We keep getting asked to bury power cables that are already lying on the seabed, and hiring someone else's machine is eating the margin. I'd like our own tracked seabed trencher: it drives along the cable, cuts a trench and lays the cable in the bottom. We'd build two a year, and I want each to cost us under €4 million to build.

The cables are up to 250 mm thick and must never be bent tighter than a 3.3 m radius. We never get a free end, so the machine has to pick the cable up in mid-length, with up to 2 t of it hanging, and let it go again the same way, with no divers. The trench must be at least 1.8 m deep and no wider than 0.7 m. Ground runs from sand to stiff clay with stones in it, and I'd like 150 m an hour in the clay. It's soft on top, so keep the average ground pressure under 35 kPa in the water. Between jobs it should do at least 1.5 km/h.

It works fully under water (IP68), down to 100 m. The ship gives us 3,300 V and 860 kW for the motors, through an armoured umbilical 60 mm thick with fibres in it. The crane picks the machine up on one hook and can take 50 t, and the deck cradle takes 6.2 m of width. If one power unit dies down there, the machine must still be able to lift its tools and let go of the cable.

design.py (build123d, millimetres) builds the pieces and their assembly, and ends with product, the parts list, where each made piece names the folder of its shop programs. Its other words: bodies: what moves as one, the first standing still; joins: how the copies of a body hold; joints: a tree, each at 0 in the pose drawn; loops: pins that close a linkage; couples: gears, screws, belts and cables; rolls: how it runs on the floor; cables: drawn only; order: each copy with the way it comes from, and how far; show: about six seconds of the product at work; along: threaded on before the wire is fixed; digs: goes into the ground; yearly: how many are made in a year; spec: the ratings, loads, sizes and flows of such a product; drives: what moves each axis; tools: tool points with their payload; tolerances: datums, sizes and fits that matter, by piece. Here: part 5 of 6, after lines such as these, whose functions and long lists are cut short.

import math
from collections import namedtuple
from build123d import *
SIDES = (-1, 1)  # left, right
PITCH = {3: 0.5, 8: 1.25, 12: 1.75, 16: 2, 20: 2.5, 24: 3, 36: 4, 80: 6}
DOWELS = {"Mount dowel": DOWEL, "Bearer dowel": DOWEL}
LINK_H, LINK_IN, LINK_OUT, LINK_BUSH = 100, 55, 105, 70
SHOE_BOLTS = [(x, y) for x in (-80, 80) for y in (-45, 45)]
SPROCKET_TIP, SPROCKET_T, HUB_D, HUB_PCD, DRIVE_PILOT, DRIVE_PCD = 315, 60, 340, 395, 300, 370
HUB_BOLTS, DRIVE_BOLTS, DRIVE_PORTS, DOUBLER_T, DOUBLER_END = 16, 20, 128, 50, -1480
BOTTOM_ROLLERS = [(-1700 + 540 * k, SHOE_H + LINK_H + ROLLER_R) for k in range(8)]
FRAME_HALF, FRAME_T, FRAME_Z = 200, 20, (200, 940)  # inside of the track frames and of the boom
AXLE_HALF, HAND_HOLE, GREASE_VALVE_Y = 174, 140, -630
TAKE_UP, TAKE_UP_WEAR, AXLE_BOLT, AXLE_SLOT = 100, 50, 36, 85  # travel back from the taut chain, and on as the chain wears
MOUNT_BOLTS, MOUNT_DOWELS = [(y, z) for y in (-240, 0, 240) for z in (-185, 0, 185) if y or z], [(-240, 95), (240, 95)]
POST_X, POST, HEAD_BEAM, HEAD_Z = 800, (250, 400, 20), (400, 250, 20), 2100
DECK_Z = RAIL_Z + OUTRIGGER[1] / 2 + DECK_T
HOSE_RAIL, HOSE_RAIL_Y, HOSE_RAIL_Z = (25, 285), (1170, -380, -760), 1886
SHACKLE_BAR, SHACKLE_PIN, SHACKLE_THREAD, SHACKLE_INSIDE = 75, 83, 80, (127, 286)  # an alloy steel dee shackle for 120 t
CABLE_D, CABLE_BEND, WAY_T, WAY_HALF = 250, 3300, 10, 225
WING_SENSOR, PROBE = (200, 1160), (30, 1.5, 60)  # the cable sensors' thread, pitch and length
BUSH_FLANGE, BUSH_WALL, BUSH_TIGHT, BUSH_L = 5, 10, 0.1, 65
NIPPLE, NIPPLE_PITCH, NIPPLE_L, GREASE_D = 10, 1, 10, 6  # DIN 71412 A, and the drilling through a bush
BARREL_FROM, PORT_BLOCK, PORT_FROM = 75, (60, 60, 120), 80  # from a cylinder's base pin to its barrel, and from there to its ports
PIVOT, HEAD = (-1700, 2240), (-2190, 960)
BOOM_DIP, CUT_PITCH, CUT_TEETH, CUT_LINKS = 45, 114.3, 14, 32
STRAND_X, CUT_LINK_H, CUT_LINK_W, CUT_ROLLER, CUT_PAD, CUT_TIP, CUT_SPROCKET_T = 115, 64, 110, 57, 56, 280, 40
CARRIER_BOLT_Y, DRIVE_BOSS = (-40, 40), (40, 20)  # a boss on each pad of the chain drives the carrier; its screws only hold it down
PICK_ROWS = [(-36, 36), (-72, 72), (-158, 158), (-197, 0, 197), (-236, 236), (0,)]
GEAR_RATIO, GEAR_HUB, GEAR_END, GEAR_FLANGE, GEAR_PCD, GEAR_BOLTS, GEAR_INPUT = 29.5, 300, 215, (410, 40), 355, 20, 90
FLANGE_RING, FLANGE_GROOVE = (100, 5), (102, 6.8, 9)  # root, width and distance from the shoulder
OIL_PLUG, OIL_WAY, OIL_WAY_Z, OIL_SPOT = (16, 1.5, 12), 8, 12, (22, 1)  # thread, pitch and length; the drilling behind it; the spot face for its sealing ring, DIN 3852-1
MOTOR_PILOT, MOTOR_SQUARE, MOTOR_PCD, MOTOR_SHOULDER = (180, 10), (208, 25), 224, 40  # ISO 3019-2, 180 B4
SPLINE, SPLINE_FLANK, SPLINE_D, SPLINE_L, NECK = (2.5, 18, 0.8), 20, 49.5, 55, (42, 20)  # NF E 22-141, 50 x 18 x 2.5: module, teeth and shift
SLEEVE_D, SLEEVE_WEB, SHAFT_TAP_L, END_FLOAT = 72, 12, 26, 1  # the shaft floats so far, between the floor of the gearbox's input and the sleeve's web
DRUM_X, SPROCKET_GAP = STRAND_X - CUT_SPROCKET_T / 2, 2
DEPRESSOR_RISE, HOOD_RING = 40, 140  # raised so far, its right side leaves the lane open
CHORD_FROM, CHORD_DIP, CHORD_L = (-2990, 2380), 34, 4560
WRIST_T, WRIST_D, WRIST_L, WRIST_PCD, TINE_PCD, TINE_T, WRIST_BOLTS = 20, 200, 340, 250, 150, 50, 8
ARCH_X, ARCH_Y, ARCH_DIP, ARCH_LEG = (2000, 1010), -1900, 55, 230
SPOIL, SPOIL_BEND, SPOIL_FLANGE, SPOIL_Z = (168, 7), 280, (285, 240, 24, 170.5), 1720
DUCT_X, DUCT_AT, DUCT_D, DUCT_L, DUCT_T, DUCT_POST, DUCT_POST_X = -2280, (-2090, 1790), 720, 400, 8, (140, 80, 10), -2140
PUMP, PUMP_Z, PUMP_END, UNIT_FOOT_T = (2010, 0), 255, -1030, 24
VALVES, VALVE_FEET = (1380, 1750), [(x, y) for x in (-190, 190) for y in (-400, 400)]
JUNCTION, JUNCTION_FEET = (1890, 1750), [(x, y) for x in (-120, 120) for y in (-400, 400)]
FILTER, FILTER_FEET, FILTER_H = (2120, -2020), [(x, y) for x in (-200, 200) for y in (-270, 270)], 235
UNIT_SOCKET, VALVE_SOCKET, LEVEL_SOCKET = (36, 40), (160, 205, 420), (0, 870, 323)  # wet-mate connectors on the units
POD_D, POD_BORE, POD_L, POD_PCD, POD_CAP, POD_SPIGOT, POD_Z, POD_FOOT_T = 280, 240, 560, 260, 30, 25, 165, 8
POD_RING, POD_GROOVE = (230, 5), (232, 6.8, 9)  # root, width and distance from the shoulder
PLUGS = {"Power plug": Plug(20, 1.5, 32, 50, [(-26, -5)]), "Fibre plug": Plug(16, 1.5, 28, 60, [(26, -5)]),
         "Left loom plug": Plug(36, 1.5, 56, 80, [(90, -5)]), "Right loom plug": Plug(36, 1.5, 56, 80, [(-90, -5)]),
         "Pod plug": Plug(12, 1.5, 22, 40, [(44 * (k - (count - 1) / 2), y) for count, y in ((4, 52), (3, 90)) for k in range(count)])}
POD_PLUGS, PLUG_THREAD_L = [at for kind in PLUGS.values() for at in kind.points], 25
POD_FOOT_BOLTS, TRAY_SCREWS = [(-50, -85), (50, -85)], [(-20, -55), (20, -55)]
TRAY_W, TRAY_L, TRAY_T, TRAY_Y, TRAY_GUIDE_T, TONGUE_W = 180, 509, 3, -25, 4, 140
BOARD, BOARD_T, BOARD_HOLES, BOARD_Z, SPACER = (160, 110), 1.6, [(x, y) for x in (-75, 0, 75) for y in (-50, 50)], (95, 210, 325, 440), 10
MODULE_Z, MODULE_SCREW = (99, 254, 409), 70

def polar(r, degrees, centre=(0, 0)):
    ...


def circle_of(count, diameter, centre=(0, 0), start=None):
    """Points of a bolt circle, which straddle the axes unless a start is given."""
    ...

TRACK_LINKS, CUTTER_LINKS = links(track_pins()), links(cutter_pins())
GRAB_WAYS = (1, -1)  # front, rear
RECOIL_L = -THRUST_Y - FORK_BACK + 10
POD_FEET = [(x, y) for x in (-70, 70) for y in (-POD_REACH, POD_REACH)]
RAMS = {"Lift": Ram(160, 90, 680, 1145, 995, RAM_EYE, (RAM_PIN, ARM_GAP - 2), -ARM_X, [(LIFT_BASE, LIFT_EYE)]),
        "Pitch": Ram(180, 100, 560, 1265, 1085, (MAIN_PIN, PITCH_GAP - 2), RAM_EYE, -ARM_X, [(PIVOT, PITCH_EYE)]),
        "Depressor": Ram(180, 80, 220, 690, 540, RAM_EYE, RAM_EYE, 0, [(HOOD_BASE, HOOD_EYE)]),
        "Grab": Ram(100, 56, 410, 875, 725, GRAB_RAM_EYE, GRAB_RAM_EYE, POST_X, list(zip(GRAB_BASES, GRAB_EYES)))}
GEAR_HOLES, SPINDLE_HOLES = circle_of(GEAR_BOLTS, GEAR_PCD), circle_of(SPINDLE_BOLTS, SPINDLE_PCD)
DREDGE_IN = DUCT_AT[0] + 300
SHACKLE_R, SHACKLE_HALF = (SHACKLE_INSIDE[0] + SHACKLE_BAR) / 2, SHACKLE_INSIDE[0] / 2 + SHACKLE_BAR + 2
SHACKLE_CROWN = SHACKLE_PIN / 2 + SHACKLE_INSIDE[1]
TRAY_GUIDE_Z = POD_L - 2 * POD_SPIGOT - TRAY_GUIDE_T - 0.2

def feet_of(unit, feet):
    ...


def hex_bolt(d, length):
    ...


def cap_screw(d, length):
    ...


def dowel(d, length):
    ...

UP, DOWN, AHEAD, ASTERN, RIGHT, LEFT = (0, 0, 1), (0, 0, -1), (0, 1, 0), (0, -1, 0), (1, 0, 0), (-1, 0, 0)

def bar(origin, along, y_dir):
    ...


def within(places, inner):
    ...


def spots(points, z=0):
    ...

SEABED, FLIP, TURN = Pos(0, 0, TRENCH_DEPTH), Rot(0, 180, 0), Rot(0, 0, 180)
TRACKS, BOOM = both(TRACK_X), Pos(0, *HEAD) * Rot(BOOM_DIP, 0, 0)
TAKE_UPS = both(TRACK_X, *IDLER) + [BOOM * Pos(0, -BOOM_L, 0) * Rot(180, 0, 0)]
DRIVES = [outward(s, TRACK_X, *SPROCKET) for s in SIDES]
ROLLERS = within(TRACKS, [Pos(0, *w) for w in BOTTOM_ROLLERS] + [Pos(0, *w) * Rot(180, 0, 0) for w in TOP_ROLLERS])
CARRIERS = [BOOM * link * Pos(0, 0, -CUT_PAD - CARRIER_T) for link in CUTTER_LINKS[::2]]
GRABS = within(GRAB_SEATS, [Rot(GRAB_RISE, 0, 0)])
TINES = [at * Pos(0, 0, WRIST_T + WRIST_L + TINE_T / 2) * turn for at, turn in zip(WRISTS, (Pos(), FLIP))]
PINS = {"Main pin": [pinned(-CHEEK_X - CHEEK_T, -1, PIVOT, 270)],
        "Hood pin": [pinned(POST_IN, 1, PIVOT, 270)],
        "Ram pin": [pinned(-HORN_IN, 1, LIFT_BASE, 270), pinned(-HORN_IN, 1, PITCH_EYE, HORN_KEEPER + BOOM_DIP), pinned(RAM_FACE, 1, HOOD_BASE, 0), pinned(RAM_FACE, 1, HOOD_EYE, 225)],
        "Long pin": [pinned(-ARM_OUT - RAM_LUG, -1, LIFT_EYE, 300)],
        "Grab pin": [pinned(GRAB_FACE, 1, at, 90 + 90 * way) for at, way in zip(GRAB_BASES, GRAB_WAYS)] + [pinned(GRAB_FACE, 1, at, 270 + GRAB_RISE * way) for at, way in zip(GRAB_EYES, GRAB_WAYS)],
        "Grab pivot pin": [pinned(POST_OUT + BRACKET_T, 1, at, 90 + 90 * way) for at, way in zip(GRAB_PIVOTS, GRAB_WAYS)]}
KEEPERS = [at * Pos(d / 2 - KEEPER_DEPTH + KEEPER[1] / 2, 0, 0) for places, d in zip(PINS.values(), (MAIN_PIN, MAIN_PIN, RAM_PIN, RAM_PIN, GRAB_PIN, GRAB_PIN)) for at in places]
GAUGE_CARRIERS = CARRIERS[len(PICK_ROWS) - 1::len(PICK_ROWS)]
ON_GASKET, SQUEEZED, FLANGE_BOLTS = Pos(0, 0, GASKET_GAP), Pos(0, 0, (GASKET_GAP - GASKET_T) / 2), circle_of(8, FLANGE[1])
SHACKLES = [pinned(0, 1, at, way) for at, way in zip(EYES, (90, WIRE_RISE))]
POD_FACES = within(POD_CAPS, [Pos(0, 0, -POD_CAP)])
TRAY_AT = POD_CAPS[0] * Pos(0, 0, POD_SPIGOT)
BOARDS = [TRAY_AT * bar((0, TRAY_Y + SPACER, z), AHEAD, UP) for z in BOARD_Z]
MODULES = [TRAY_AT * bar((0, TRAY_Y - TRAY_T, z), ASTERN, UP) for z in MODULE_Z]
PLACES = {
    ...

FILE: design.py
    "Pod foot bolt": within(POD_FACES, [at * FLIP for at in spots(POD_FOOT_BOLTS, -POD_FOOT_T)]),
    "Pod deck bolt": spots(feet_of(JUNCTION, POD_FEET), DECK_Z + POD_FOOT_T),
    **{name: within(POD_FACES[:1], [at * FLIP for at in spots(kind.points)]) for name, kind in PLUGS.items()},
    "Pod tray": [TRAY_AT],
    "Tray guide": [TRAY_AT * Pos(0, 0, TRAY_GUIDE_Z)],
    "Tray screw": within([TRAY_AT], spots(TRAY_SCREWS, TRAY_T)),
    "Spacer": within(BOARDS, spots(BOARD_HOLES, -SPACER)),
    "Driver board": BOARDS,
    "Board screw": within(BOARDS, spots(BOARD_HOLES, BOARD_T)) + within(MODULES, spots([(0, way * MODULE_SCREW) for way in SIDES], 3)),
    "Power supply": MODULES[:1],
    "Sensor supply": MODULES[1:2],
    "Multiplexer": MODULES[2:],
}

# ISO 4017 bolts and ISO 4762 screws: thread and length. All are set with thread locker, which also keeps the sea out of their threads.
# Under M20 they are A4-70, from there class 8.8 and painted over: the anodes' hydrogen would crack a harder steel.
BOLTS = {"Shoe bolt": (20, 40), "Recoil bolt": (24, 60), "Yoke bolt": (24, 110), "Axle bolt": (AXLE_BOLT, 70), "Roller bolt": (20, 60), "Drive bolt": (20, 100), "Hub bolt": (20, 90),
         "Anode bolt": (16, 25), "Mount bolt": (24, 55), "Hoop bolt": (16, 30), "Guard bolt": (16, 30), "Wrist bolt": (16, 40), "Tine bolt": (20, 75), "Keeper bolt": (12, 25),
         "Spindle bolt": (20, 60), "Drum bolt": (20, 300), "Check bolt": (16, 110), "Bearer bolt": (24, 50), "Leg bolt": (12, 25), "Flange bolt": (16, 45), "Joint bolt": (16, 65),
         "Spoil bolt": (20, 50), "Unit bolt": (16, 40), "Strainer bolt": (12, 25), "Sensor bolt": (12, 25), "Compensator bolt": (12, 25), "Entry bolt": (12, 30), "Pod foot bolt": (12, 30), "Pod deck bolt": (12, 20)}
SCREWS = {"Carrier bolt": (24, 45), "Motor screw": (16, 50), "Pod screw": (8, 45), "Tray screw": (8, 16), "Board screw": (3, 6)}
SUNK_SCREWS = {"Strip screw": 30, "Flange screw": 60, "Sleeve screw": 30}  # ISO 10642 M12


def standing(point):
    """A point of the vehicle, above the floor of its trench."""
    return [round(v, 3) for v in Vector(point) + SEABED.position]


def copies(name, piece):
    return [SEABED * at * piece for at in PLACES[name]]


def bolts(name):
    return copies(name, hex_bolt(*BOLTS[name]) if name in BOLTS else cap_screw(*SCREWS[name]))


def dowels(name):
    return copies(name, dowel(*DOWELS[name]))


# What the pieces are

S355, S316, BRONZE, WEAR, ALU = "structural steel S355", "stainless steel 316", "phosphor bronze", "wear steel 450 HB", "aluminium 6061-T6"
YELLOW, BLACK, GREY, BRIGHT = "#d2cd3c paint", "#1c2028 paint", "#8b98a3 paint", "stainless steel"
MADE = [
    (S355, YELLOW, """Cross beam, Cross stub, Beam cap, Beam flange, Post, Head beam, Head cap, Deck beam, Top beam, Guard pad, Side beam, Upper tie, Rear tie, Front tie, Outrigger, Hoop pad, Stern beam,
        Guard rail, Rail collar, Rail cap, Stern rail, Rail bracket, Spine plate, Hose rail, Pivot bracket, Pivot cheek, Lift lug, Ram lug, Lashing lug, Grab ram lug, Grab bracket,
        Hood cheek, Hood tie, Hood tie end, Spine doubler, Box floor, Box top, Box end, Coping, Lip post, Arm boss, Arm shoulder, Shoulder gusset, Motor flange,
        Corner inner plate, Corner outer plate, Corner cap, Strainer shelf, Trough, Trough left wall, Trough right wall, Trough rib, Bellmouth apron, Bellmouth wing, Lip bar,
        Tower base, Tower side, Tower back, Tower rim, Tower rib, Tower stay, Chevron bar, Lift eye, Portal post, Portal bar, Portal brace, Visor, Duct post,
        Front hoop, Tall hoop, Low hoop, Hoop foot, Rear guard, Guard foot, Grab plate, Grab boss, Grab web, Arm inner plate, Arm outer plate, Arm web, Arm tie,
        Pivot boss, Head boss, Hood left side, Hood right side, Hood back, Hood tube, Hood beam, Hood lug, Fin plate, Fin cover, Truss chord, Truss upright, Truss diagonal,
        Truss strut, Truss stub, Rung lug, Rung, Depressor rib"""),
    (S355, BLACK, """Track inner plate, Drive doubler, Track outer plate, Track box, Track pad, Roller seat, Thrust plate, Guide bar, Idler cover, Fork plate, Yoke, Left deck, Right deck,
        Duct, Duct back, Suction pipe, Spoil flange, Spoil scoop, Scoop left plate, Scoop right plate, Boom side, Boom skin, Boom saddle, Trunnion cheek, Horn plate, Horn tie,
        Slide horn, Trunnion, Head drum, Cable slide, Slide web, Slide left wall, Slide right wall, Chain guard, Slide bearer, Bearer flange, Stop bar, Depressor left plate, Depressor right plate, Depressor heel,
        Depressor roof, Heel guide, Wash bar, Wash bar plug, Wrist flange, Tine hub, Tine, Tine tip"""),
    (WEAR, GREY, "Pick carrier"),
    (WEAR, BLACK, "Track shoe, Grouser, Track sprocket, Cutter sprocket, Wear strip"),
    ("acetal (POM)", "#1c2028 plastic", "Tray guide"),
    ("alloy steel 42CrMo4", "blackened steel", "Head shaft"),
    ("alloy steel 42CrMo4", "nickel", "Main pin, Hood pin, Ram pin, Long pin, Grab pin, Grab pivot pin"),
    (S316, BRIGHT, "Keeper, Axle shim, Flush orifice, Riser, Cross pipe, Pipe elbow, Pipe arch, Branch pipe, Pipe leg, Leg foot, Elbow bracket, Pipe flange, Pod foot"),
    (BRONZE, "bronze", "Pivot bush, Head bush, Grab bush"),
    ("rubber NBR", "black rubber", "Pipe gasket, Spoil gasket"),
    (ALU, "dark grey anodised aluminium", "Pod tube, Pod plug cap, Pod end cap"),
    ("aluminium 5052-H32", "aluminium", "Pod tray"),
    ("FR4", "green plastic", "Driver board"),
]


def tapped(d, points, z, depth, way=-1, pitch=None):
    """Threads along z from that face."""
    return [{"male": False, "d": d, "pitch": pitch or PITCH[d], "from": [x, y, z], "to": [x, y, z + way * depth]} for x, y in points]


def threads_at(place, threads):
    return [{**t, **{end: list((place * Pos(*t[end])).position) for end in ("from", "to")}} for t in threads]


def unit(name, kg, finish=BLACK, threads=(), material="steel"):
    return {"bought": name, "grams": round(kg * 1000), "material": material, "finish": finish, **({"threads": list(threads)} if threads else {})}


def stud(d, pitch, length):
    """A male thread under z = 0."""
    return [{"male": True, "d": d, "pitch": pitch, "from": [0, 0, 0], "to": [0, 0, -length]}]


DRIVE = "final drive: hydraulic piston motor 107 cc, 100:1 planetary gearbox, disc brake, taper roller bearings, face seals, speed pickup, 45 kN m"
MOTOR = "bent-axis piston motor 180 cc, 350 bar, 3600 rpm, flange ISO 3019-2 180 B4 with O-ring, splined shaft NF E 22-141 50, relief and flushing block, speed pickup"
GEARBOX = "planetary cutter drum gearbox 29.5:1, 30 kN m, 300 kW, with its own taper roller bearings and metal face seal, O-ring on its pilot"
LINKS = "two forged alloy steel links 70 x 500 x 250, one closed through the other, 95 t, no harder than 350 HV"
RECOIL, ROLLER, IDLER_UNIT, NOSE = "take-up unit: grease cylinder with check valve and recoil spring, 250 kN", "sealed track roller 200 with bolt-on collars", "sealed track idler 500", "sealed twin-strand chain idler 436"
WRIST = "helical hydraulic rotary actuator with holding valve and angle transducer, 13 kN m"
RAM_KG = {"Lift": (135, 60), "Pitch": (175, 75), "Depressor": (90, 32), "Grab": (40, 20)}
RAM_VALVES = {**dict.fromkeys(RAMS, "counterbalance valve"), "Depressor": "holding valve on the rod side only, which a pilot line opens to float, 40 bar relief on the cap side"}
PLUG_WAYS = {"Power plug": "3 contacts 600 V 15 A", "Fibre plug": "2 single-mode fibres", "Left loom plug": "48 contacts 3 A, key A", "Right loom plug": "48 contacts 3 A, key B", "Pod plug": "8 contacts 5 A"}
AXLE_THREADS = tapped(AXLE_BOLT, [(0, 0)], AXLE_HALF, 60) + tapped(AXLE_BOLT, [(0, 0)], -AXLE_HALF, 60, 1)
SHACKLE_THREADS = tapped(SHACKLE_THREAD, [(0, 0)], -SHACKLE_HALF, SHACKLE_BAR + 4, 1)
BOUGHT = {
    "Track chain": unit("sealed track chain, 228.6 pitch, 53 links with master pin", 1250, threads=[t for link in TRACK_LINKS for t in threads_at(link, tapped(20, SHOE_BOLTS, -LINK_H / 2, 35, 1))]),
    "Cutter chain": unit("trencher chain, 114.3 pitch, 78 links, carrier pads with drive bosses", 390, GREY,
                         [t for link in CUTTER_LINKS[::2] for t in threads_at(link, tapped(24, [(0, y) for y in CARRIER_BOLT_Y], -CUT_PAD, 22, 1))]),
    "Drive case": unit(DRIVE, 220, threads=tapped(20, circle_of(DRIVE_BOLTS, DRIVE_PCD), -FRAME_HALF, 35, 1)),
    "Drive hub": unit(DRIVE, 210, threads=tapped(20, circle_of(HUB_BOLTS, HUB_PCD), -SPROCKET_T / 2, 35)),
    "Roller": unit(ROLLER, 56), "Roller axle": unit(ROLLER, 18),
    "Idler": unit(IDLER_UNIT, 260), "Idler axle": unit(IDLER_UNIT, 14, threads=AXLE_THREADS),
    "Nose wheel": unit(NOSE, 260), "Nose axle": unit(NOSE, 14, threads=AXLE_THREADS),
    "Recoil barrel": unit(RECOIL, 90), "Recoil rod": unit(RECOIL, 15, "chrome", tapped(24, [(0, 0)], RECOIL_L, 50)),

    **{f"{kind} {part}": unit(f"marine hydraulic cylinder {ram.bore}/{ram.rod} x {ram.stroke}, 350 bar, with {RAM_VALVES[kind]}, position and pressure transducers", kg, finish)
       for kind, ram in RAMS.items() for part, kg, finish in zip(("barrel", "rod"), RAM_KG[kind], (YELLOW, "chrome"))},
    "Wrist case": unit(WRIST, 45), "Wrist shaft": unit(WRIST, 20, "chrome", tapped(20, circle_of(WRIST_BOLTS, TINE_PCD), WRIST_L, 30)),
    "Cutter motor": unit(MOTOR, 48, YELLOW), "Cutter motor shaft": unit(MOTOR, 3, threads=tapped(12, [(0, 0)], -MOTOR_SHOULDER - SPLINE_L, SHAFT_TAP_L, 1)),
    "Gearbox case": unit(GEARBOX, 115), "Gearbox input": unit(GEARBOX, 12),
    "Gearbox hub": unit(GEARBOX, 115, threads=tapped(20, GEAR_HOLES, DRUM_X + CUT_SPROCKET_T, GEAR_FLANGE[1], 1)),
    "Shaft sleeve": unit("splined coupling sleeve NF E 22-141 50 x 18 x 2.5, with a countersunk middle web", 2, "steel"),
    "Oil plug": unit("screw plug DIN 908 M16 x 1.5 with sealing ring", 0.03, BRIGHT, stud(*OIL_PLUG), S316),
    "Flange ring": {"bought": "ORING {}x{}".format(*FLANGE_RING), "material": "rubber NBR"},
    "Pick": unit("conical carbide pick, 25 mm shank, in weld-on holder", 2.2, GREY),
    **{f"{hand} gauge pick": unit(f"conical carbide pick, 25 mm shank, in {hand.lower()}-hand gauge holder", 2.2, GREY) for hand in ("Left", "Right")},
    "Grease nipple": unit("grease nipple DIN 71412 A M10 x 1", 0.01, BRIGHT, stud(NIPPLE, NIPPLE_PITCH, NIPPLE_L), S316),
    **{name: {"bought": f"ISO2338 {d}x{length}"} for name, (d, length) in DOWELS.items()},
    "Water pump": unit("subsea water pump with oil-filled motor 3300 V 75 kW, 130 m3/h at 14 bar", 1000, BRIGHT, material=S316,
                       threads=threads_at(bar((0, PUMP_END, PUMP_Z), ASTERN, UP), tapped(16, FLANGE_BOLTS, 0, 25))),
    "Power pack": unit("subsea hydraulic power pack: oil-filled motor 3300 V 355 kW, load-sensing piston pumps 750 l/min 350 bar with power limiter, relief and check valves, filter and cooler", 1750, BRIGHT, material=S316),
    "Valve tank": unit("oil-filled valve pack, 7 proportional stations 24 V, each with its own pressure limit and port relief valves, brake and float pilot valves, hot stab with manual overrides, and compensator", 340, "dark grey paint", material=S316),
    "Junction box": unit("oil-filled umbilical termination box for five 3300 V circuits, with earth bar, fibre splice tray and compensator", 170, "dark grey paint", material=S316),
    "Water filter": unit("self-cleaning water filter DN100 PN16", 110, threads=tapped(16, [(ARCH_X[0] - FILTER[0] + x, ARCH_Y - FILTER[1] + y) for x, y in FLANGE_BOLTS], FILTER_H + 60, 25), material=S316),
    "Dredge pump": unit("dredge pump DN150 with hydraulic motor 40 kW, 700 m3/h", 420, BRIGHT, material=S316,
                        threads=threads_at(bar((0, DREDGE_IN - DUCT_AT[0], SPOIL_Z - DECK_Z), AHEAD, UP), tapped(20, circle_of(8, SPOIL_FLANGE[1]), 0, 25))),
    "Reservoir": unit("spring-compensated oil reservoir 130 l with level sensor", 300, BRIGHT, material=S316),
    "Transformer": unit("oil-filled subsea transformer 3300 V to 110 V, 5 kVA, with fuses, earthed screen and compensator", 260, BRIGHT, material=S316),
    "Strainer": unit("suction strainer drum 680, DN150", 60, material=S316),
    "Water valve": unit("ball valve DN65 with weld ends, hydraulic actuator and position transducer", 18, BRIGHT, material=S316),
    "Check valve": unit("dual-plate check valve DN100 PN16, lug type, spring-closed", 12, BRIGHT, material=S316),
    "Compensator": unit("spring-loaded oil compensator 12 l, 0.5 bar", 22, YELLOW, material=S316),
    "Shackle": unit("alloy steel dee shackle 120 t, no harder than 350 HV", 45, "zinc steel", SHACKLE_THREADS),
    "Shackle pin": unit("screw pin for an alloy steel dee shackle 120 t, no harder than 350 HV, with locking wire", 14, "zinc steel", [{**SHACKLE_THREADS[0], "male": True}]),
    "Master link": unit(LINKS, 48), "Hook link": unit(LINKS, 48),
    "Bend restrictor": unit("umbilical bend restrictor with armour grip, 60 mm", 6, "black rubber", material=S316),
    "Anode": unit("aluminium sacrificial anode with strap", 9, "aluminium", material="aluminium"),
    "Camera": unit("subsea pan-and-tilt camera 24 V 15 W", 4, material=S316),
    "Lamp": unit("subsea LED lamp 24 V 60 W", 2.5, material=S316),
    "Sonar": unit("scanning sonar with attitude and depth sensor 24 V 12 W", 5, material=S316),
    "Beacon": unit("acoustic positioning beacon with back-up battery 24 V 10 W", 4, material=S316),
    "Cable tracker": unit("magnetic cable tracker 24 V 20 W", 9, material=S316),
    "Cable sensor": unit("subsea inductive distance sensor M30 x 1.5, 24 V, 4 to 20 mA, with lock nut", 0.3, BRIGHT, stud(*PROBE[:2], WAY_T), S316),
    "Pod ring": {"bought": "ORING {}x{}".format(*POD_RING), "material": "rubber NBR"},
    **{name: unit(f"subsea bulkhead connector M{kind.d} x {kind.pitch} with O-ring and locking sleeve, {PLUG_WAYS[name]}", kind.flange**2 * kind.length / 250_000, BRIGHT,
                  stud(kind.d, kind.pitch, PLUG_THREAD_L), S316) for name, kind in PLUGS.items()},
    "Power supply": unit("power supply 110 V to 24 V 600 W, with fuse and thermal cut-out", 1.2, "aluminium", material="aluminium"),
    "Sensor supply": unit("isolated power supply 110 V to 24 V 300 W, fused, 8 outputs switched by RS-485, each with an electronic fuse of 0.5 to 4 A and an earth-fault reading", 1, "aluminium", material="aluminium"),
    "Multiplexer": unit("fibre multiplexer 24 V 12 W with 1 A fuse: isolated video, Ethernet and RS-485 ports, and stop contact", 0.5, "aluminium", material="aluminium"),
    "Spacer": unit("hexagon spacer M3 x 10, male and female", 0.002, "brass", tapped(3, [(0, 0)], SPACER, 7) + stud(3, PITCH[3], 5), "brass"),
    **{name: {"bought": f"ISO10642 M12x{length}", "material": S316} for name, length in SUNK_SCREWS.items()},
    "Flange nut": {"bought": "ISO4032 M16", "material": S316},
    **{name: {"bought": f"{standard} M{d}x{length}", **({"material": S316} if d < 20 else {"finish": BLACK})} for standard, sizes in (("ISO4017", BOLTS), ("ISO4762", SCREWS)) for name, (d, length) in sizes.items()},
    "Axle bolt": unit("hexagon bolt ISO 4017 M36 x 70, class 8.8", 1, threads=stud(AXLE_BOLT, PITCH[AXLE_BOLT], BOLTS["Axle bolt"][1])),
    "Drum bolt": unit("hexagon bolt DIN 931 M20 x 300, class 8.8", 0.8, threads=stud(20, PITCH[20], BOLTS["Drum bolt"][1])),
    "Carrier bolt": unit("socket head screw ISO 4762 M24 x 45, class 8.8", 0.3, GREY, stud(24, PITCH[24], SCREWS["Carrier bolt"][1])),
}


def listed(names):
    return [name.strip() for name in names.split(",")]


def every(names):
    """All copies of these pieces."""
    return [f"{name}-{k + 1}" for name in listed(names) for k in range(len(PLACES[name]))]


def share(names, k, parts=2):
    """The k-th share of each piece's copies: a side, a take-up, a shoe."""
    return [copy for name in listed(names) for n in [len(PLACES[name]) // parts] for copy in every(name)[k * n:(k + 1) * n]]


def pin_set(pin):
    """A pin with its keeper and the keeper's bolts."""
    k = every(", ".join(PINS)).index(pin)
    return [pin, *share("Keeper, Keeper bolt", k, len(KEEPERS))]


def picks_of(k):
    first, (lap, row) = sum(len(PICK_ROWS[j % len(PICK_ROWS)]) for j in range(k)), divmod(k, len(PICK_ROWS))
    return every("Pick")[first:first + len(PICK_ROWS[row])] + share(GAUGE_PICKS, lap, len(GAUGE_CARRIERS)) * (row == len(PICK_ROWS) - 1)



SIDE_NAMES, TAKE_UP_NAMES, IDLER_NAMES = ("left", "right"), ("left take-up", "right take-up", "nose take-up"), ("left idler", "right idler", "nose wheel")
IDLER_WHEELS, IDLER_AXLES = every("Idler, Nose wheel"), every("Idler axle, Nose axle")
ROLLER_NAMES = [f"{side} roller {k + 1}" for side in SIDE_NAMES for k in range(len(ROLLERS) // 2)]
BOOM_WELDMENT, GAUGE_PICKS = "Boom side, Boom skin, Boom saddle, Trunnion cheek, Trunnion, Horn plate, Horn tie, Slide horn", "Left gauge pick, Right gauge pick"
SLIDE_WELDMENT = "Cable slide, Slide web, Slide left wall, Slide right wall, Chain guard, Slide bearer, Bearer flange, Stop bar"
NIPPLES, PIVOT_BOSSES, PIVOT_BUSHES = every("Grease nipple"), every("Pivot boss"), every("Pivot bush")
ARM_NIPPLES, HOOD_NIPPLES, GRAB_NIPPLES = [NIPPLES[0], *NIPPLES[3:5]], NIPPLES[1:3], NIPPLES[5:]
HOOD = "Hood left side, Hood right side, Hood back, Hood tube, Hood beam, Hood lug, Fin plate, Fin cover, Truss chord, Truss upright, Truss diagonal, Truss strut, Truss stub, Rung lug, Rung"
BLADE = "Depressor left plate, Depressor rib, Depressor right plate, Depressor heel, Depressor roof, Heel guide, Wash bar, Wash bar plug"
END_NAMES, SHACKLE_NAMES = ("front", "rear"), ("lift shackle", "tow shackle")
# Each cylinder: its kind, its copy, and the body that it moves
RAM_NAMES = {"lift": ("Lift", 1, "arm"), "pitch": ("Pitch", 1, "boom"), "depressor": ("Depressor", 1, "depressor"), **{f"{end} grab": ("Grab", k + 1, f"{end} grab") for k, end in enumerate(END_NAMES)}}
BODIES = {
    "frame": ["Cross beam-1"],
    **{f"{side} track": share("Drive hub, Track sprocket, Hub bolt", k) for k, side in enumerate(SIDE_NAMES)},
    **{name: share("Fork plate, Yoke, Yoke bolt, Recoil rod, Axle shim, Axle bolt", k, 3) + [IDLER_AXLES[k]] for k, name in enumerate(TAKE_UP_NAMES)},
    **{name: [wheel] for name, wheel in zip(IDLER_NAMES + tuple(ROLLER_NAMES), IDLER_WHEELS + every("Roller"))},
    "arm": every("Arm inner plate, Arm outer plate, Arm web, Arm tie, Arm boss, Arm shoulder, Shoulder gusset, Head boss, Head bush") + PIVOT_BOSSES[:1] + PIVOT_BUSHES[:3] + ARM_NIPPLES + pin_set("Long pin-1"),
    "boom": every(f"{BOOM_WELDMENT}, {SLIDE_WELDMENT}, Bearer bolt, Bearer dowel, Wear strip, Strip screw, Gearbox case, Spindle bolt, Motor flange, Flange ring, Flange screw")
    + every(f"Oil plug, Cutter motor, Motor screw, Cutter chain, Pick carrier, Carrier bolt, Pick, {GAUGE_PICKS}")
    + share("Thrust plate, Guide bar, Recoil barrel, Recoil bolt", 2, 3) + pin_set("Ram pin-2"),
    "head": every("Gearbox hub, Head drum, Cutter sprocket, Drum bolt"),
    "cutter rotor": every("Cutter motor shaft, Shaft sleeve, Sleeve screw, Head shaft, Gearbox input"),
    "depressor": every(f"{HOOD}, {BLADE}") + PIVOT_BOSSES[1:] + PIVOT_BUSHES[3:] + HOOD_NIPPLES + ["Cable sensor-3"] + pin_set("Ram pin-4"),
    **{f"{end} grab": share("Grab plate, Grab boss, Grab bush, Grab web, Wrist flange, Wrist case, Wrist bolt", k) + [GRAB_NIPPLES[k]] + pin_set(f"Grab pin-{k + 3}") for k, end in enumerate(END_NAMES)},
    **{f"{end} tine": share("Wrist shaft, Tine hub, Tine, Tine tip, Tine bolt", k) for k, end in enumerate(END_NAMES)},
    **{name: share("Shackle, Shackle pin", k) + every("Master link, Hook link")[2 * k:] for k, name in enumerate(SHACKLE_NAMES)},
    **{f"{name} {part}": [f"{kind} {part}-{k}"] for name, (kind, k, _) in RAM_NAMES.items() for part in ("barrel", "rod")},
}

# Joins: all welds are MAG fillet or butt welds, TIG on the stainless pipes


def meet(how, a, b, in_turn=False):
    """Joins each copy of the longer list to one of the shorter: in equal shares, or in turn."""
    many, few = sorted((every(c) if isinstance(c, str) else c for c in (a, b)), key=len, reverse=True)
    return [[copy, few[k % len(few) if in_turn else k * len(few) // len(many)], how] for k, copy in enumerate(many)]


def welded(a, others, in_turn=False):
    return [join for b in (listed(others) if isinstance(others, str) else [others]) for join in meet("weld", a, b, in_turn)]


FRAME_SIDES = ["Track outer plate-1", "Track inner plate-1", "Track inner plate-2", "Track outer plate-2", *every("Boom side")]
HOOP_PADS = every("Hoop pad")
HOOP_COPIES = [copy for k in range(2) for copy in share("Front hoop, Tall hoop, Low hoop", k)]
CROSS_BEAMS, WALLS, SCOOP_PLATES = every("Cross beam, Cross stub"), every("Trough left wall, Trough right wall"), every("Scoop left plate, Scoop right plate")
HOOD_SIDES, BLADE_SIDES = every("Hood left side, Hood right side"), every("Depressor left plate, Depressor right plate")
JOINS = [
    *welded("Track box", "Track inner plate, Track outer plate"), *welded("Track inner plate", "Track pad, Drive doubler"),
    *[j for k in range(2) for j in welded(share("Roller seat", k), FRAME_SIDES[2 * k:2 * k + 2], True)],
    *[j for k in range(2) for cover in share("Idler cover", k) for j in welded([cover], [*FRAME_SIDES[2 * k:2 * k + 2], f"Thrust plate-{k + 1}"])],
    *welded(FRAME_SIDES, "Thrust plate, Guide bar"), *welded("Yoke", "Fork plate"), *welded("Track shoe", "Grouser"),
    *welded(CROSS_BEAMS, "Beam flange, Beam cap, Post"), *welded("Head beam", "Post, Head cap", True), *welded("Post", "Deck beam, Top beam"),
    *welded("Deck beam", "Outrigger, Stern beam, Rail bracket"), *welded("Front tie", ["Deck beam-1"]), *welded("Rail collar", "Outrigger, Guard rail"), *welded("Guard rail", "Rail cap"),
    *welded("Stern rail", "Guard rail, Rail bracket, Stern beam"),
    *welded(every("Left deck, Right deck"), "Outrigger, Stern beam, Corner inner plate, Corner outer plate"), *welded("Corner cap", "Corner inner plate, Corner outer plate, Side beam"),
    *welded(HOOP_PADS[:10], "Outrigger"), *welded(HOOP_PADS[10:12], "Corner outer plate"), *welded(HOOP_PADS[12:], "Side beam"),
    *welded(every("Guard pad")[::2], "Top beam"), *welded(every("Guard pad")[1::2], "Deck beam"),
    *welded("Top beam", "Upper tie, Rear tie, Strainer shelf"), *welded("Side beam", "Upper tie, Rear tie, Strainer shelf"),
    *welded("Spine plate", "Front tie, Trough rib, Tower base, Hose rail, Head beam"), *welded("Trough", "Trough rib, Trough left wall, Trough right wall, Bellmouth apron"),
    *welded("Trough left wall", "Trough rib"), *welded("Bellmouth wing", WALLS), *welded("Bellmouth wing", "Bellmouth apron"), *welded("Lip post", "Bellmouth wing"),
    *welded("Lip bar", "Bellmouth apron"), *welded("Coping", "Trough right wall"),
    *welded("Pivot cheek", ["Post-1", "Head beam-1"]), *welded("Hood cheek", ["Post-3"]), *welded("Spine doubler", "Spine plate"),
    *welded("Hood tie", "Hood cheek, Pivot bracket"), *welded("Hood tie end", "Hood tie, Hood cheek, Pivot bracket"),
    *[j for plate in every("Box top, Box floor, Box end") for j in welded([plate], "Spine doubler, Pivot cheek")], *welded("Box end", "Box top, Box floor"), *welded("Box top", "Lashing lug"),
    *welded(["Cross beam-1"], "Lift lug, Scoop left plate, Scoop right plate"), *welded("Spoil scoop", SCOOP_PLATES),
    *welded(["Head beam-1"], "Ram lug, Pivot bracket, Spine doubler, Box top, Box floor, Hood tie"), *welded("Grab ram lug", every("Head beam")[::-1]), *welded("Grab bracket", ["Post-4", "Post-3"]),
    *welded("Duct post", "Left deck, Duct"), *welded("Duct", "Duct back"),
    *welded("Tower base", "Head beam, Tower side, Tower rib, Tower stay, Portal post"), *welded("Lift eye", "Head beam"), *welded("Ram lug", ["Lift eye-1"]), ["Master link-1", "Shackle-1", "linked"], ["Hook link-1", "Master link-1", "linked"],
    *welded("Tower side", "Tower back, Tower rim, Tower rib, Tower stay, Portal brace"),
    *welded("Tower back", "Chevron bar"), *welded("Portal post", "Portal bar, Portal brace, Visor"),
    *welded(HOOP_COPIES, "Hoop foot"), *welded("Rear guard", "Guard foot"),
    *welded("Grab plate", "Grab boss, Wrist flange"), *[j for k in range(2) for web in share("Grab web", k) for j in welded(share("Grab plate", k), [web])], *meet("press", "Grab bush", "Grab boss"),
    *welded("Tine", "Tine hub, Tine tip"),
    *[j for plate, seat in zip(every("Arm inner plate, Arm outer plate"), ("Pivot boss-1", "Arm boss-1")) for j in welded([plate], [*every("Arm web, Arm tie, Head boss"), seat])],
    *welded("Arm shoulder", "Arm boss, Arm outer plate, Shoulder gusset"), *welded("Arm outer plate", "Shoulder gusset"),
    *meet("press", PIVOT_BUSHES, ["Pivot boss-1", "Arm boss-1", "Arm boss-1", *PIVOT_BOSSES[1:]]), *meet("press", "Head bush", "Head boss"),
    *welded("Boom saddle", "Boom side, Trunnion cheek, Horn plate, Slide horn"), *[j for skin in every("Boom skin") for j in welded("Boom side", [skin])],
    *welded("Trunnion cheek", ["Boom side-1", "Trunnion-1"]), *welded("Horn tie", "Horn plate, Slide horn"),
    *meet("press", "Mount dowel", "Track pad"), *meet("press", "Bearer dowel", "Slide horn"),
    *meet("press", every("Pod ring, Flange ring"), every("Pod plug cap, Pod end cap, Motor flange")),  # they are only stretched into their grooves
    *[j for k, carrier in enumerate(every("Pick carrier")) for j in welded(picks_of(k), [carrier])],
    *welded("Slide web", "Cable slide, Slide bearer, Chain guard"), *welded("Slide bearer", "Bearer flange, Chain guard"), *welded("Cable slide", "Slide left wall, Slide right wall"),
    *welded("Stop bar", ["Slide web-1", "Slide left wall-1", "Chain guard-1"]),
    *welded(HOOD_SIDES, "Hood back, Hood beam"), *welded(HOOD_SIDES, PIVOT_BOSSES[1:]), *welded(HOOD_SIDES, BLADE_SIDES), *welded("Hood lug", "Hood beam, Hood tube"), *welded("Hood tube", PIVOT_BOSSES[1:]),
    *welded(BLADE_SIDES, "Depressor heel, Depressor roof, Heel guide"), *welded("Depressor heel", "Depressor roof, Heel guide, Rung lug"), *welded("Wash bar", "Depressor right plate, Wash bar plug"),
    *welded("Depressor rib", "Depressor left plate"),
    *welded("Fin plate", "Hood back, Depressor roof, Fin cover, Truss chord"), *welded("Truss chord", "Truss upright, Truss diagonal, Truss strut, Truss stub"),
    *welded("Fin cover", "Truss upright, Truss diagonal"), *welded("Depressor roof", "Truss strut, Truss stub"), *welded("Depressor roof", ["Rung-3"]),
    *[j for rung in every("Rung")[:2] for j in welded("Rung lug", [rung])],
    *welded(every("Pipe flange")[:6], ["Riser-1", "Riser-1", "Cross pipe-1", "Cross pipe-1", "Pipe elbow-1", "Pipe arch-1"]),
    *welded("Cross pipe", "Branch pipe, Pipe leg"), *welded("Water valve", "Branch pipe, Flush orifice"), *welded("Pipe leg", "Leg foot"), *welded("Pipe elbow", "Elbow bracket"),
    *welded("Suction pipe", "Spoil flange"),
]

# Joints, loops, couples and drives


def place_of(copy):
    name, number = copy.rsplit("-", 1)
    return PLACES[name][int(number) - 1]


def axis_of(place, local=UP):
    return [round(v, 6) for v in (place * Pos(*local)).position - place.position]


def joint(name, on, moves, place, axis, kind="hinge", **more):
    return {"name": name, "type": kind, "on": on, "moves": moves, "at": standing(place.position), "axis": list(axis), **more}


def stroke(ram, k):
    drawn = math.dist(*ram.pins[k - 1])
    return [round(ram.shut - drawn + 0.05, 1), round(ram.shut + ram.stroke - drawn, 1)]


def hooks(front, rear=None):
    """Rise and swing of each grab, or of both."""
    return {f"{end} {link}": value for end, pose in zip(END_NAMES, (front, rear or front)) for link, value in zip(("grab", "tine"), pose)}


LIFT_RANGE, PITCH_RANGE, DEPRESSOR_RANGE, GRAB_RANGE, TINE_RANGE = [0, 30], [-15, BOOM_DIP], [0, DEPRESSOR_RISE], [-12, 38], [-20, 90]
RAISED = {"depressor lift": DEPRESSOR_RANGE[1]}
STOWED, LAID_IN = {**RAISED, "tool lift": 25, "boom pitch": 10}, {**RAISED, "front grab": -7, "rear grab": 12}
LOADING = {"tool lift": 0, "boom pitch": 37}  # the slide lies level with the trough's crest, the picks just above the seabed
JOINTS = [
    *[joint(f"{side} track", "frame", f"{side} track", at, LEFT) for side, at in zip(SIDE_NAMES, DRIVES)],
    joint("tool lift", "frame", "arm", Pos(0, *PIVOT), LEFT, range=LIFT_RANGE, after=RAISED),
    joint("boom pitch", "arm", "boom", BOOM, LEFT, range=PITCH_RANGE, after=RAISED),
    joint("chain drive", "boom", "head", BOOM, RIGHT),
    joint("cutter rotor", "boom", "cutter rotor", BOOM, RIGHT),
    joint("depressor lift", "frame", "depressor", Pos(0, *PIVOT), LEFT, range=DEPRESSOR_RANGE),
    *[joint(f"{end} grab", "frame", f"{end} grab", at, axis_of(at, RIGHT), range=GRAB_RANGE) for end, at in zip(END_NAMES, GRABS)],
    *[joint(f"{end} tine", f"{end} grab", f"{end} tine", at, axis_of(at), range=TINE_RANGE, after=LAID_IN) for end, at in zip(END_NAMES, TINES)],
    # A take-up ends here at its taut chain; it has TAKE_UP_WEAR more for a worn one
    *[joint(name, on, name, at, axis_of(at, AHEAD), "slide", range=[-TAKE_UP, 0], holds_by=share("Recoil barrel, Recoil rod", k, 3))
      for k, (name, on, at) in enumerate(zip(TAKE_UP_NAMES, ("frame", "frame", "boom"), TAKE_UPS))],
    *[joint(name, on, name, at, RIGHT) for name, on, at in zip(IDLER_NAMES, TAKE_UP_NAMES, TAKE_UPS)],
    *[joint(name, "frame", name, at, RIGHT) for name, at in zip(ROLLER_NAMES, ROLLERS)],
    *[joint(name, "frame", name, at, RIGHT, slack=True, holds_by="load") for name, at in zip(SHACKLE_NAMES, SHACKLES)],
    *[j for name, (kind, k, _) in RAM_NAMES.items() for at in [place_of(f"{kind} barrel-{k}")] for j in (
        joint(f"{name} swing", "frame", f"{name} barrel", at, RIGHT),
        joint(f"{name} stroke", f"{name} barrel", f"{name} rod", at * Pos(0, 0, RAMS[kind].end), axis_of(at), "slide", range=stroke(RAMS[kind], k)))],
]
LOOPS = [{"between": [f"{name} rod", link], "at": standing(place_of(f"{kind} rod-{k}").position), "axis": RIGHT} for name, (kind, k, link) in RAM_NAMES.items()]
COUPLES = [*[{"follows": f"{side} idler", "drive": f"{side} track", "between": [f"Idler-{k + 1}", f"Track sprocket-{k + 1}"], "belt": f"Track chain-{k + 1}"} for k, side in enumerate(SIDE_NAMES)],
           {"follows": "nose wheel", "drive": "chain drive", "between": ["Nose wheel-1", "Cutter sprocket-1"], "belt": "Cutter chain-1"},
           {"follows": "cutter rotor", "drive": "chain drive", "ratio": -GEAR_RATIO, "between": ["Gearbox input-1", "Gearbox hub-1"], "unit": True}]


def drive(name, by, rated, peak, speed, brake=True):
    return {"joint": name, "by": by, "rated": rated, "peak": peak, "speed": speed, "brake": brake}


# N m at the shortest lever of each range; rated at 210 bar, peak at their stations' 250 bar; the cutter at 290 and 340 bar
DRIVE_LIST = [
    *[drive(f"{side} track", share("Drive case, Drive hub", k), 32000, 38000, 108) for k, side in enumerate(SIDE_NAMES)],
    drive("tool lift", ["Lift barrel-1", "Lift rod-1"], 503000, 598000, 2),  # 422 kN on 1.19 m
    drive("boom pitch", ["Pitch barrel-1", "Pitch rod-1"], 136000, 162000, 2),  # 369 kN of pull on 0.37 m; its ports relieve at 315 bar, and so hold the boom against the tracks' full pull
    drive("chain drive", ["Cutter motor-1", "Cutter motor shaft-1"], 22000, 26000, 680, brake=False),  # 180 cc through 29.5:1 at 91%: 261 kW at 3340 rpm; the chain runs 3 m/s
    drive("depressor lift", ["Depressor barrel-1", "Depressor rod-1"], 93000, 111000, 2),  # 429 kN of pull on 0.218 m; it pushes down with 22 kN m at most, and at work it floats, and yields to the cable and to its stops on the slide
    *[drive(f"{end} grab", share("Grab barrel, Grab rod", k), 35700, 42500, 8) for k, end in enumerate(END_NAMES)],  # 113 kN of pull on 0.316 m
    *[drive(f"{end} tine", share("Wrist case, Wrist shaft", k), 11000, 13000, 20) for k, end in enumerate(END_NAMES)],
]

# Order of assembly


def put(what, way=UP, travel=1500):
    """One step for each piece named, or one for a list of copies."""
    return [{"put": some, "from": list(way), "travel": travel} for some in ([every(name) for name in listed(what)] if isinstance(what, str) else [what])]


def singly(what, way=UP, travel=1500):
    return [step for copy in (every(what) if isinstance(what, str) else what) for step in put([copy], way, travel)]


def sidewise(what, travel=1500):
    """Each copy from its own side of the vehicle."""
    return [step for name in listed(what) for k, s in enumerate(SIDES) for step in put(share(name, k), (s, 0, 0), travel)]


def driven(what, travel=130, way=UP, by=()):
    """Bolts, pins and bushes along their own axes, brought there by those moves (from the place outward); those that point alike share a step."""
    ways = {}
    for copy in every(what) if isinstance(what, str) else what:
        ways.setdefault(tuple(axis_of(place_of(copy), way)), []).append(copy)
    return [{"put": some, "path": [[v * travel for v in axis], *by]} if by else put(some, axis, travel)[0] for axis, some in ways.items()]


def one_by_one(what, travel):
    return [step for copy in (every(what) if isinstance(what, str) else what) for step in driven([copy], travel)]


def group(name, steps, way, travel=1500):
    return [{"group": name, "steps": steps}, *put([f"@{name}"], way, travel)]


def pinning(*pins, travel=150, by=()):
    sets = [pin_set(pin) for pin in pins]
    return [*driven(pins, travel, by=by), *driven([s[1] for s in sets], 15, RIGHT, by), *driven([bolt for s in sets for bolt in s[2:]], 30, by=by)]


def mounting(k):
    """The bolts and dowels of a track unit come up between the tracks, before and behind each cross beam."""
    offsets = dict(zip(share("Mount bolt, Mount dowel", k), MOUNT_BOLTS * 2 + MOUNT_DOWELS * 2))
    return [step for name in ("Mount dowel", "Mount bolt") for way in SIDES
            for step in driven([copy for copy in share(name, k) if (offsets[copy][0] >= 0) == (way > 0)], 130, by=[(0, way * 450, 0), (-SIDES[k] * 450, 0, 0), (0, 0, -1500)])]


def take_up(k, way):
    part = lambda names: share(names, k, 3)
    fork = [*put(part("Yoke")), *put(part("Fork plate")[:1], LEFT, 200), *put(part("Fork plate")[1:], RIGHT, 200)]
    return [*put(part("Recoil barrel, Recoil rod"), way), *driven(part("Recoil bolt")), *group(f"fork {k + 1}", fork, way), *driven(part("Yoke bolt")),
            *put([IDLER_WHEELS[k], IDLER_AXLES[k]], way), *put(part("Axle shim"), way), *driven(part("Axle bolt"))]


def track_unit(k):
    part, out, inboard = lambda names: share(names, k), (SIDES[k], 0, 0), (-SIDES[k], 0, 0)
    rollers, shoes = [share("Roller, Roller axle", j, len(ROLLERS)) for j in range(k * len(ROLLERS) // 2, (k + 1) * len(ROLLERS) // 2)], part("Track shoe")
    return group(f"{SIDE_NAMES[k]} track unit", [
        *put(part("Track inner plate")), *put(part("Track pad, Drive doubler"), inboard), *put(part("Track box"), out), *put(share("Thrust plate", k, 3), out), *put(part("Track outer plate"), out),
        *put(share("Guide bar", k, 3), AHEAD), *put(part("Idler cover"), AHEAD), *driven(part("Roller seat"), 500, DOWN), *take_up(k, AHEAD),
        *[step for j, roller in enumerate(rollers) for step in put(roller, DOWN if j < len(BOTTOM_ROLLERS) else UP, 500)], *driven(part("Roller bolt")),
        *put(part("Drive case, Drive hub"), out), *driven(part("Drive bolt")), *put(part("Track sprocket"), out), *driven(part("Hub bolt")), *put(part("Anode"), inboard), *driven(part("Anode bolt")),
        {"put": part("Track chain"), "in_place": "wound"}, *[step for shoe, rib in zip(shoes, part("Grouser")) for way in [axis_of(place_of(shoe), DOWN)]
                                                           for step in group(shoe.lower().replace("-", " "), [*put([shoe]), *put([rib], way, 100)], way, 200)], *driven(part("Shoe bolt"))], out, 2000)


def footed(name, tube, feet, *path):
    return [{"group": name, "steps": [*put([tube]), *driven(feet, 100, DOWN)]}, {"put": [f"@{name}"], "path": list(path)}]


def grab(k):
    part, ahead = lambda names: share(names, k), axis_of(GRABS[k], AHEAD)
    left, right = axis_of(GRABS[k], LEFT), axis_of(GRABS[k], RIGHT)
    tine = [*put(part("Tine hub")), *put(part("Tine"), ahead), *driven(part("Tine tip"))]
    steps = [*put(part("Grab boss")), *put(part("Grab plate")[:1], left), *put(part("Grab web"), right), *put(part("Grab plate")[1:], right), *put(part("Wrist flange"), ahead),
             *driven(part("Grab bush"), way=DOWN), *driven([GRAB_NIPPLES[k]], 30),
             *put(part("Wrist case, Wrist shaft"), ahead), *driven(part("Wrist bolt"), 50), *group(f"{END_NAMES[k]} tine", tine, ahead), *driven(part("Tine bolt"))]
    return [*group(f"{END_NAMES[k]} grab", steps, (0, GRAB_WAYS[k], 0), 3000), *pinning(f"Grab pivot pin-{k + 1}", travel=320),
            *put(part("Grab barrel, Grab rod"), axis_of(place_of(f"Grab barrel-{k + 1}"), AHEAD), 400), *pinning(f"Grab pin-{k + 1}", travel=105), *pinning(f"Grab pin-{k + 3}", travel=105)]


ALONG_BOOM, OVER_BOOM, POD_LEADS = axis_of(BOOM, ASTERN), axis_of(BOOM), every(", ".join(PLUGS))
CHASSIS_STEPS = [
    {"put": ["Cross beam-1"]}, *put(["Post-1"]), *put(["Deck beam-1"], LEFT), *put(["Post-2"]), *put(["Cross beam-2"], DOWN, 400), *put("Lift lug"), *put("Front tie", AHEAD),
    *put("Spine plate, Trough rib", RIGHT), *put("Trough, Trough left wall, Trough right wall, Coping", UP, 2000), *put("Bellmouth apron", AHEAD), *put("Bellmouth wing"), *singly("Lip post, Lip bar", AHEAD), *put("Head beam, Lift eye"),
    *put(["Post-3", "Post-4"], RIGHT), *put("Cross stub", RIGHT), *put(["Deck beam-2"], RIGHT), *put("Beam cap", DOWN, 400), *sidewise("Beam flange, Head cap, Top beam"), *driven("Guard pad"),
    *put("Spine doubler, Box floor, Pivot cheek", ASTERN), *put("Box top, Lashing lug"), *put("Box end, Pivot bracket, Hood cheek, Hood tie, Hood tie end, Ram lug", ASTERN),
    *driven("Hose rail", 35, by=[(0, 0, -300)]), *put("Grab ram lug"),
    *[step for k, way in enumerate(GRAB_WAYS) for step in put(share("Grab bracket", k), (0, way, 0))], *put("Scoop left plate, Spoil scoop, Scoop right plate", ASTERN),
    *sidewise("Outrigger, Stern beam, Rail bracket"), *put("Rail collar"), *put("Guard rail, Stern rail", ASTERN, 5500), *put("Rail cap", AHEAD), *put("Left deck, Right deck, Duct post, Duct, Duct back"),
    *put("Corner inner plate, Corner cap, Corner outer plate, Upper tie, Rear tie, Side beam, Strainer shelf"), *driven("Hoop pad"),
    *put("Tower base, Portal post, Visor, Portal bar, Tower side, Tower back, Portal brace, Tower stay, Tower rib, Tower rim"), *singly("Chevron bar", ASTERN)]
LIFTING_STEPS = [
    {"group": "lifting gear", "steps": [*put(["Shackle-1"]), {"put": every("Master link, Hook link"), "path": [[0, 0, -SHACKLE_CROWN - SHACKLE_PIN - 6], [400, 0, 0]]}]},
    {"put": ["@lifting gear"], "path": [[0, 0, 100], [0, -28, 0], [0, 0, 1500]]}, *driven(["Shackle pin-1"], 320, by=[(0, 0, 200), (0, -3000, 0)]),
    {"put": ["Shackle-2"], "path": [[0, 300, 100], [0, 0, 2000]]}, *driven(["Shackle pin-2"], 700)]
POD_STEPS = [
    *put("Pod plug cap"), *driven(POD_LEADS), *put("Pod tray", AHEAD), *driven("Tray screw", 20), *driven("Spacer", 20), *put("Driver board"), *put("Power supply, Sensor supply, Multiplexer", DOWN),
    *driven("Board screw", 20), *put(["Pod ring-1"], AHEAD), *put("Pod tube, Tray guide", AHEAD), *group("end cap", [*put("Pod end cap"), *put(["Pod ring-2"], ASTERN)], AHEAD),
    *driven("Pod screw"), *driven("Pod foot", way=DOWN), *driven("Pod foot bolt", 40)]
HEAD_STEPS = [
    *put(every("Gearbox case, Gearbox hub, Gearbox input"), RIGHT), *driven("Spindle bolt"), *put(share("Cutter sprocket", 0), RIGHT), *put("Head drum", RIGHT), *put(share("Cutter sprocket", 1), RIGHT),
    *driven("Drum bolt", 400)]
MOTOR_STEPS = [
    *group("motor flange", [*put("Motor flange"), *put("Flange ring", RIGHT), *driven("Oil plug")], LEFT), *driven("Flange screw"), *put("Head shaft", LEFT),
    *group("motor", [*put(every("Cutter motor, Cutter motor shaft"), LEFT), *put("Shaft sleeve", RIGHT), *driven("Sleeve screw")], LEFT), *driven("Motor screw", 300)]
ARM_STEPS = [
    *put("Arm inner plate"), *put("Arm web, Arm tie, Arm outer plate, Head boss, Arm boss, Shoulder gusset, Arm shoulder", LEFT), *driven(PIVOT_BOSSES[:1]),
    *driven(PIVOT_BUSHES[1:2], BUSH_L + 5, DOWN, [(0, 0, 400)]), *driven(PIVOT_BUSHES[:3:2] + every("Head bush"), way=DOWN), *driven(ARM_NIPPLES, 30)]
SLIDE_STEPS = [
    *put("Chain guard"), *put("Slide bearer, Slide web, Stop bar, Cable slide, Slide left wall, Slide right wall", OVER_BOOM), *put("Bearer flange", LEFT)]
CUTTER_STEPS = [
    *put("Boom saddle"), *put(["Boom side-1"], LEFT), *put(["Thrust plate-3"], RIGHT), *put("Boom skin", RIGHT), *put(["Boom side-2"], RIGHT), *put(share("Guide bar", 2, 3), ALONG_BOOM),
    *put("Trunnion cheek, Trunnion, Slide horn, Horn tie, Horn plate", LEFT), *driven("Wear strip"), *driven("Strip screw"), *take_up(2, ALONG_BOOM), *HEAD_STEPS,
    *group("arm", ARM_STEPS, LEFT), *MOTOR_STEPS, *put(every("Pitch barrel, Pitch rod"), axis_of(place_of("Pitch barrel-1"), AHEAD)), *pinning("Ram pin-2"),
    {"put": every("Cutter chain"), "in_place": "wound"},
    *[step for k, (carrier, at) in enumerate(zip(every("Pick carrier"), CARRIERS)) for way in [axis_of(at, DOWN)] for step in group(f"carrier {k + 1}", [*put([carrier]), *put(picks_of(k), way, 150)], way, 200)],
    *driven("Carrier bolt", 60), *group("slide", SLIDE_STEPS, OVER_BOOM), *driven("Bearer dowel", 60), *one_by_one("Bearer bolt", 60)]
DEPRESSOR_STEPS = [
    *put("Depressor roof"), *put("Depressor left plate, Depressor rib", LEFT), *put(["Depressor heel-1"], LEFT), *put("Heel guide, Depressor right plate", RIGHT), *put(["Depressor heel-2"], RIGHT),
    *group("wash bar", [*put("Wash bar"), *put("Wash bar plug", ALONG_BOOM)], RIGHT), *put("Hood left side", LEFT), *put("Hood right side", RIGHT), *driven(PIVOT_BOSSES[1:], way=DOWN), *sidewise("Rung lug"),
    *group("crosshead", [*put("Hood tube"), *sidewise("Hood lug"), *put("Hood beam", RIGHT)], UP), *put("Hood back"), *put(every("Rung")[:2], RIGHT), *put(["Rung-3"]),
    *put(["Fin plate-1"], LEFT), *put("Fin cover", RIGHT), *put("Truss upright, Truss diagonal, Truss strut, Truss stub", RIGHT), *put("Truss chord", (0, *polar(1, 90 + CHORD_DIP))), *put(["Fin plate-2"], RIGHT),
    *driven(PIVOT_BUSHES[3:], way=DOWN), *driven(HOOD_NIPPLES, 30), *driven(["Cable sensor-3"], 30)]
FLANGES = every("Pipe flange")
PIPE_STEPS = [
    *put(every("Pipe gasket")[5:], ASTERN, 100), *put("Check valve", ASTERN, 100), *put(["Pipe gasket-1", "Pipe gasket-5"], ASTERN, 100), *put(FLANGES[6:], ASTERN, 100),
    *group("riser", [*put("Riser"), *driven(FLANGES[:2], 50, DOWN)], UP), *put(["Pipe gasket-4"]), *group("arch", [*put("Pipe arch"), *driven(FLANGES[5:6], 50, DOWN)], UP),
    *one_by_one(every("Check bolt")[::-1], 115), *one_by_one("Flange bolt", 55), *put(["Pipe gasket-2"]),
    *group("cross pipe", [*put("Cross pipe"), *driven(FLANGES[2:4], 50, DOWN), *put("Branch pipe, Pipe leg, Leg foot", DOWN), *driven("Water valve"), *driven("Flush orifice")], UP), *put(["Pipe gasket-3"]),
    *group("elbow", [*put("Pipe elbow"), *driven(FLANGES[4:5], 50, DOWN), *put("Elbow bracket", DOWN, 100)], UP), *driven("Joint bolt", 70), *driven("Flange nut", 30), *driven("Leg bolt", 40)]

ORDER = [
    *CHASSIS_STEPS, *LIFTING_STEPS, *driven(every("Cable sensor")[:2], 30), *grab(0), *grab(1), *track_unit(0), *track_unit(1), *mounting(0), *mounting(1),
    {"group": "suction pipe", "steps": [*put("Suction pipe"), *put("Spoil flange", ASTERN, 50)]}, {"put": ["@suction pipe"], "path": [[-22, 0, 0], [0, -420, 0], [90, 0, 0], [0, -2000, 0]]}, *put("Spoil gasket", ASTERN),
    {"put": ["Dredge pump-1"], "path": [[80, 0, 0], [0, 0, 1500]]}, *one_by_one(every("Spoil bolt")[::-1], 62), *put(every("Lift barrel, Lift rod"), ASTERN), *pinning("Ram pin-1", by=[(0, 700, 0), (0, 0, -1500)]),
    *sidewise("Power pack, Water pump"), *put("Valve tank, Junction box, Water filter, Strainer, Compensator"), *put("Reservoir, Transformer", ASTERN, 3000),
    *one_by_one(every("Unit bolt")[:-8] + every("Strainer bolt, Compensator bolt"), 50),
    *[step for k, way in enumerate(SIDES) for step in driven(every("Unit bolt")[-8 + k::2], 50, by=[(0, way * 250, 0), (0, 0, -1500)])],
    *group("cutter", CUTTER_STEPS, ASTERN, 3000), *pinning("Long pin-1", travel=285, by=[(0, 0, -200), (0, -3000, 0)]),
    *group("depressor", DEPRESSOR_STEPS, OVER_BOOM, 2500), *pinning("Main pin-1", travel=700), *pinning("Hood pin-1", travel=480),
    {"put": every("Depressor barrel, Depressor rod"), "path": [[0, 0, 520], [0, -3000, 0]]}, *pinning("Ram pin-3", "Ram pin-4", travel=100, by=[(50, 0, 0), (0, 0, 520), (0, -3000, 0)]),
    *PIPE_STEPS, *group("pod", POD_STEPS, UP), *driven(every("Pod deck bolt")[::2], 30, by=[(0, -150, 0), (0, 0, 1500)]), *driven(every("Pod deck bolt")[1::2], 30),
    *put(["Camera-1", "Lamp-1", "Sonar-1", "Beacon-1", "Cable tracker-1"], AHEAD), {"put": ["Camera-2", "Lamp-2"], "path": [[0, 0, 400], [0, -3000, 0]]}, *one_by_one("Sensor bolt", 30),
    *put("Bend restrictor", AHEAD), *driven("Entry bolt", 40),
    *[step for k in range(2) for step in footed(f"rear guard {k + 1}", f"Rear guard-{k + 1}", share("Guard foot", k), (0, -20, 20), (SIDES[k] * 40, 0, 0), (0, -1000, 1000))], *one_by_one("Guard bolt", 30),
    *[step for k, hoop in enumerate(HOOP_COPIES) for step in footed(f"hoop {k + 1}", hoop, share("Hoop foot", k, len(HOOP_COPIES)), (SIDES[2 * k // len(HOOP_COPIES)] * 1500, 0, 0))], *driven("Hoop bolt", 30),
]

# Hoses and cables. Their end fittings, and the straps that hold them to the hose rails and the beams, are not drawn

HOSE, POWER, SIGNAL, WIRE, EARTH = "black rubber", "dark grey rubber", "#24303c plastic", "red plastic", "green plastic"
HOSE_D, HOSE_PITCH, LEAD_D, DRAIN_D, MAIN_HOSE_D, BIG_HOSE_D = 25, 36, 10, 19, 64, 110
SENSE_D, SENSE_PITCH = 14, 65  # a load-sense hose, DN6, and how far it runs from its pressure hose
RAIL_TOP, OVERHEAD_Z = HOSE_RAIL_Z + HOSE_RAIL[0] / 2, HEAD_Z + 45  # whatever passes from side to side stays above the lane
TANK_IN, TANK_AFT, VALVE_MOTOR = VALVES[0] - 230, VALVES[1] - 350, (place_of("Water valve-1") * Pos(0, -115, 90)).position
VALVE_PLUGS = [(at * Pos(s * VALVE_SOCKET[0], VALVE_SOCKET[1], VALVE_SOCKET[2] + UNIT_SOCKET[1])).position for s, at in zip(SIDES, PLACES["Valve tank"])]
LEVEL_PLUG = (place_of("Reservoir-1") * Pos(*LEVEL_SOCKET) * Pos(0, 0, UNIT_SOCKET[1])).position
CUTTER_RUN = [(-TANK_IN, 1690, 1500), (-420, 1690, 1500), (-420, 1690, RAIL_TOP + 95), (-420, -780, RAIL_TOP + 95), (-760, -1250, RAIL_TOP + 95), (-780, -1560, 1500)]
TRACKER = (place_of("Cable tracker-1") * Pos(0, -24, 40)).position


def cable(d, finish, corners, body="frame", moving=0, free=0, bundle=0, start="frame"):
    """A cable along corners, rounded to five diameters (of the thickest in its bundle) where there is room.
    So many of the last corners move with that body; round the free ones before them it hangs in a loop, which is unstrapped back to the last rail or hole."""
    points, through = [Vector(c) for c in corners], []
    for k, p in enumerate(points):
        if -free <= k - len(points) + moving < 0:
            continue
        on = body if k >= len(points) - moving else start
        back, ahead = p - points[max(k - 1, 0)], points[min(k + 1, len(points) - 1)] - p
        if back.length and ahead.length:
            cut = min(5 * max(d, bundle) * math.tan(math.radians(back.get_angle(ahead)) / 2), back.length * (0.95 if k == 1 else 0.49), ahead.length * (0.95 if k == len(points) - 2 else 0.49))
            stops = [(p - back.normalized() * cut, back), (p + ahead.normalized() * cut, ahead)]
        else:
            stops = [(p, back + ahead)]
        through += [[on, standing(at), [round(v, 4) for v in way.normalized()]] for at, way in stops]
    return {"d": d, "finish": finish, "through": through}


def beside(corners, shift):
    """The route that starts shifted and keeps that distance round every corner."""
    points = [Vector(c) for c in corners]
    ways, route = [(b - a).normalized() for a, b in zip(points, points[1:])], [points[0] + Vector(shift)]
    for p, way, after in zip(points[1:], ways, ways[1:] + ways[-1:]):
        route.append(route[-1] + way * ((p - route[-1]).dot(way + after) / way.dot(way + after)))
    return route


def service(corners, body="frame", moving=0, free=0, d=HOSE_D, across=AHEAD, motor=False, pilot=False):
    """Both hoses of an actuator; between them the lead of its transducers or pickup, and the case drain of a motor; beside them a pilot line."""
    pitch = d / 2 + DRAIN_D if motor else d + HOSE_PITCH - HOSE_D
    between = [(-11, LEAD_D, SIGNAL), (6, DRAIN_D, HOSE)] if motor else [(0, LEAD_D, SIGNAL)]
    lines = [(-pitch, d, HOSE), *between, (pitch, d, HOSE), *[(-pitch - d / 2 - LEAD_D / 2 - 1, LEAD_D, HOSE)] * pilot]
    return [cable(size, finish, beside(corners, Vector(across) * shift), body, moving, free, d) for shift, size, finish in lines]


def port(barrel_copy, out):
    """The way into a cylinder's valve block, from so far above it."""
    ram = RAMS[barrel_copy.split()[0]]
    return [(place_of(barrel_copy) * Pos(0, (ram.bore + 25 + PORT_BLOCK[1]) / 2 + rise, ram.base_eye[0] / 2 + BARREL_FROM + PORT_FROM)).position for rise in (out, 0)]
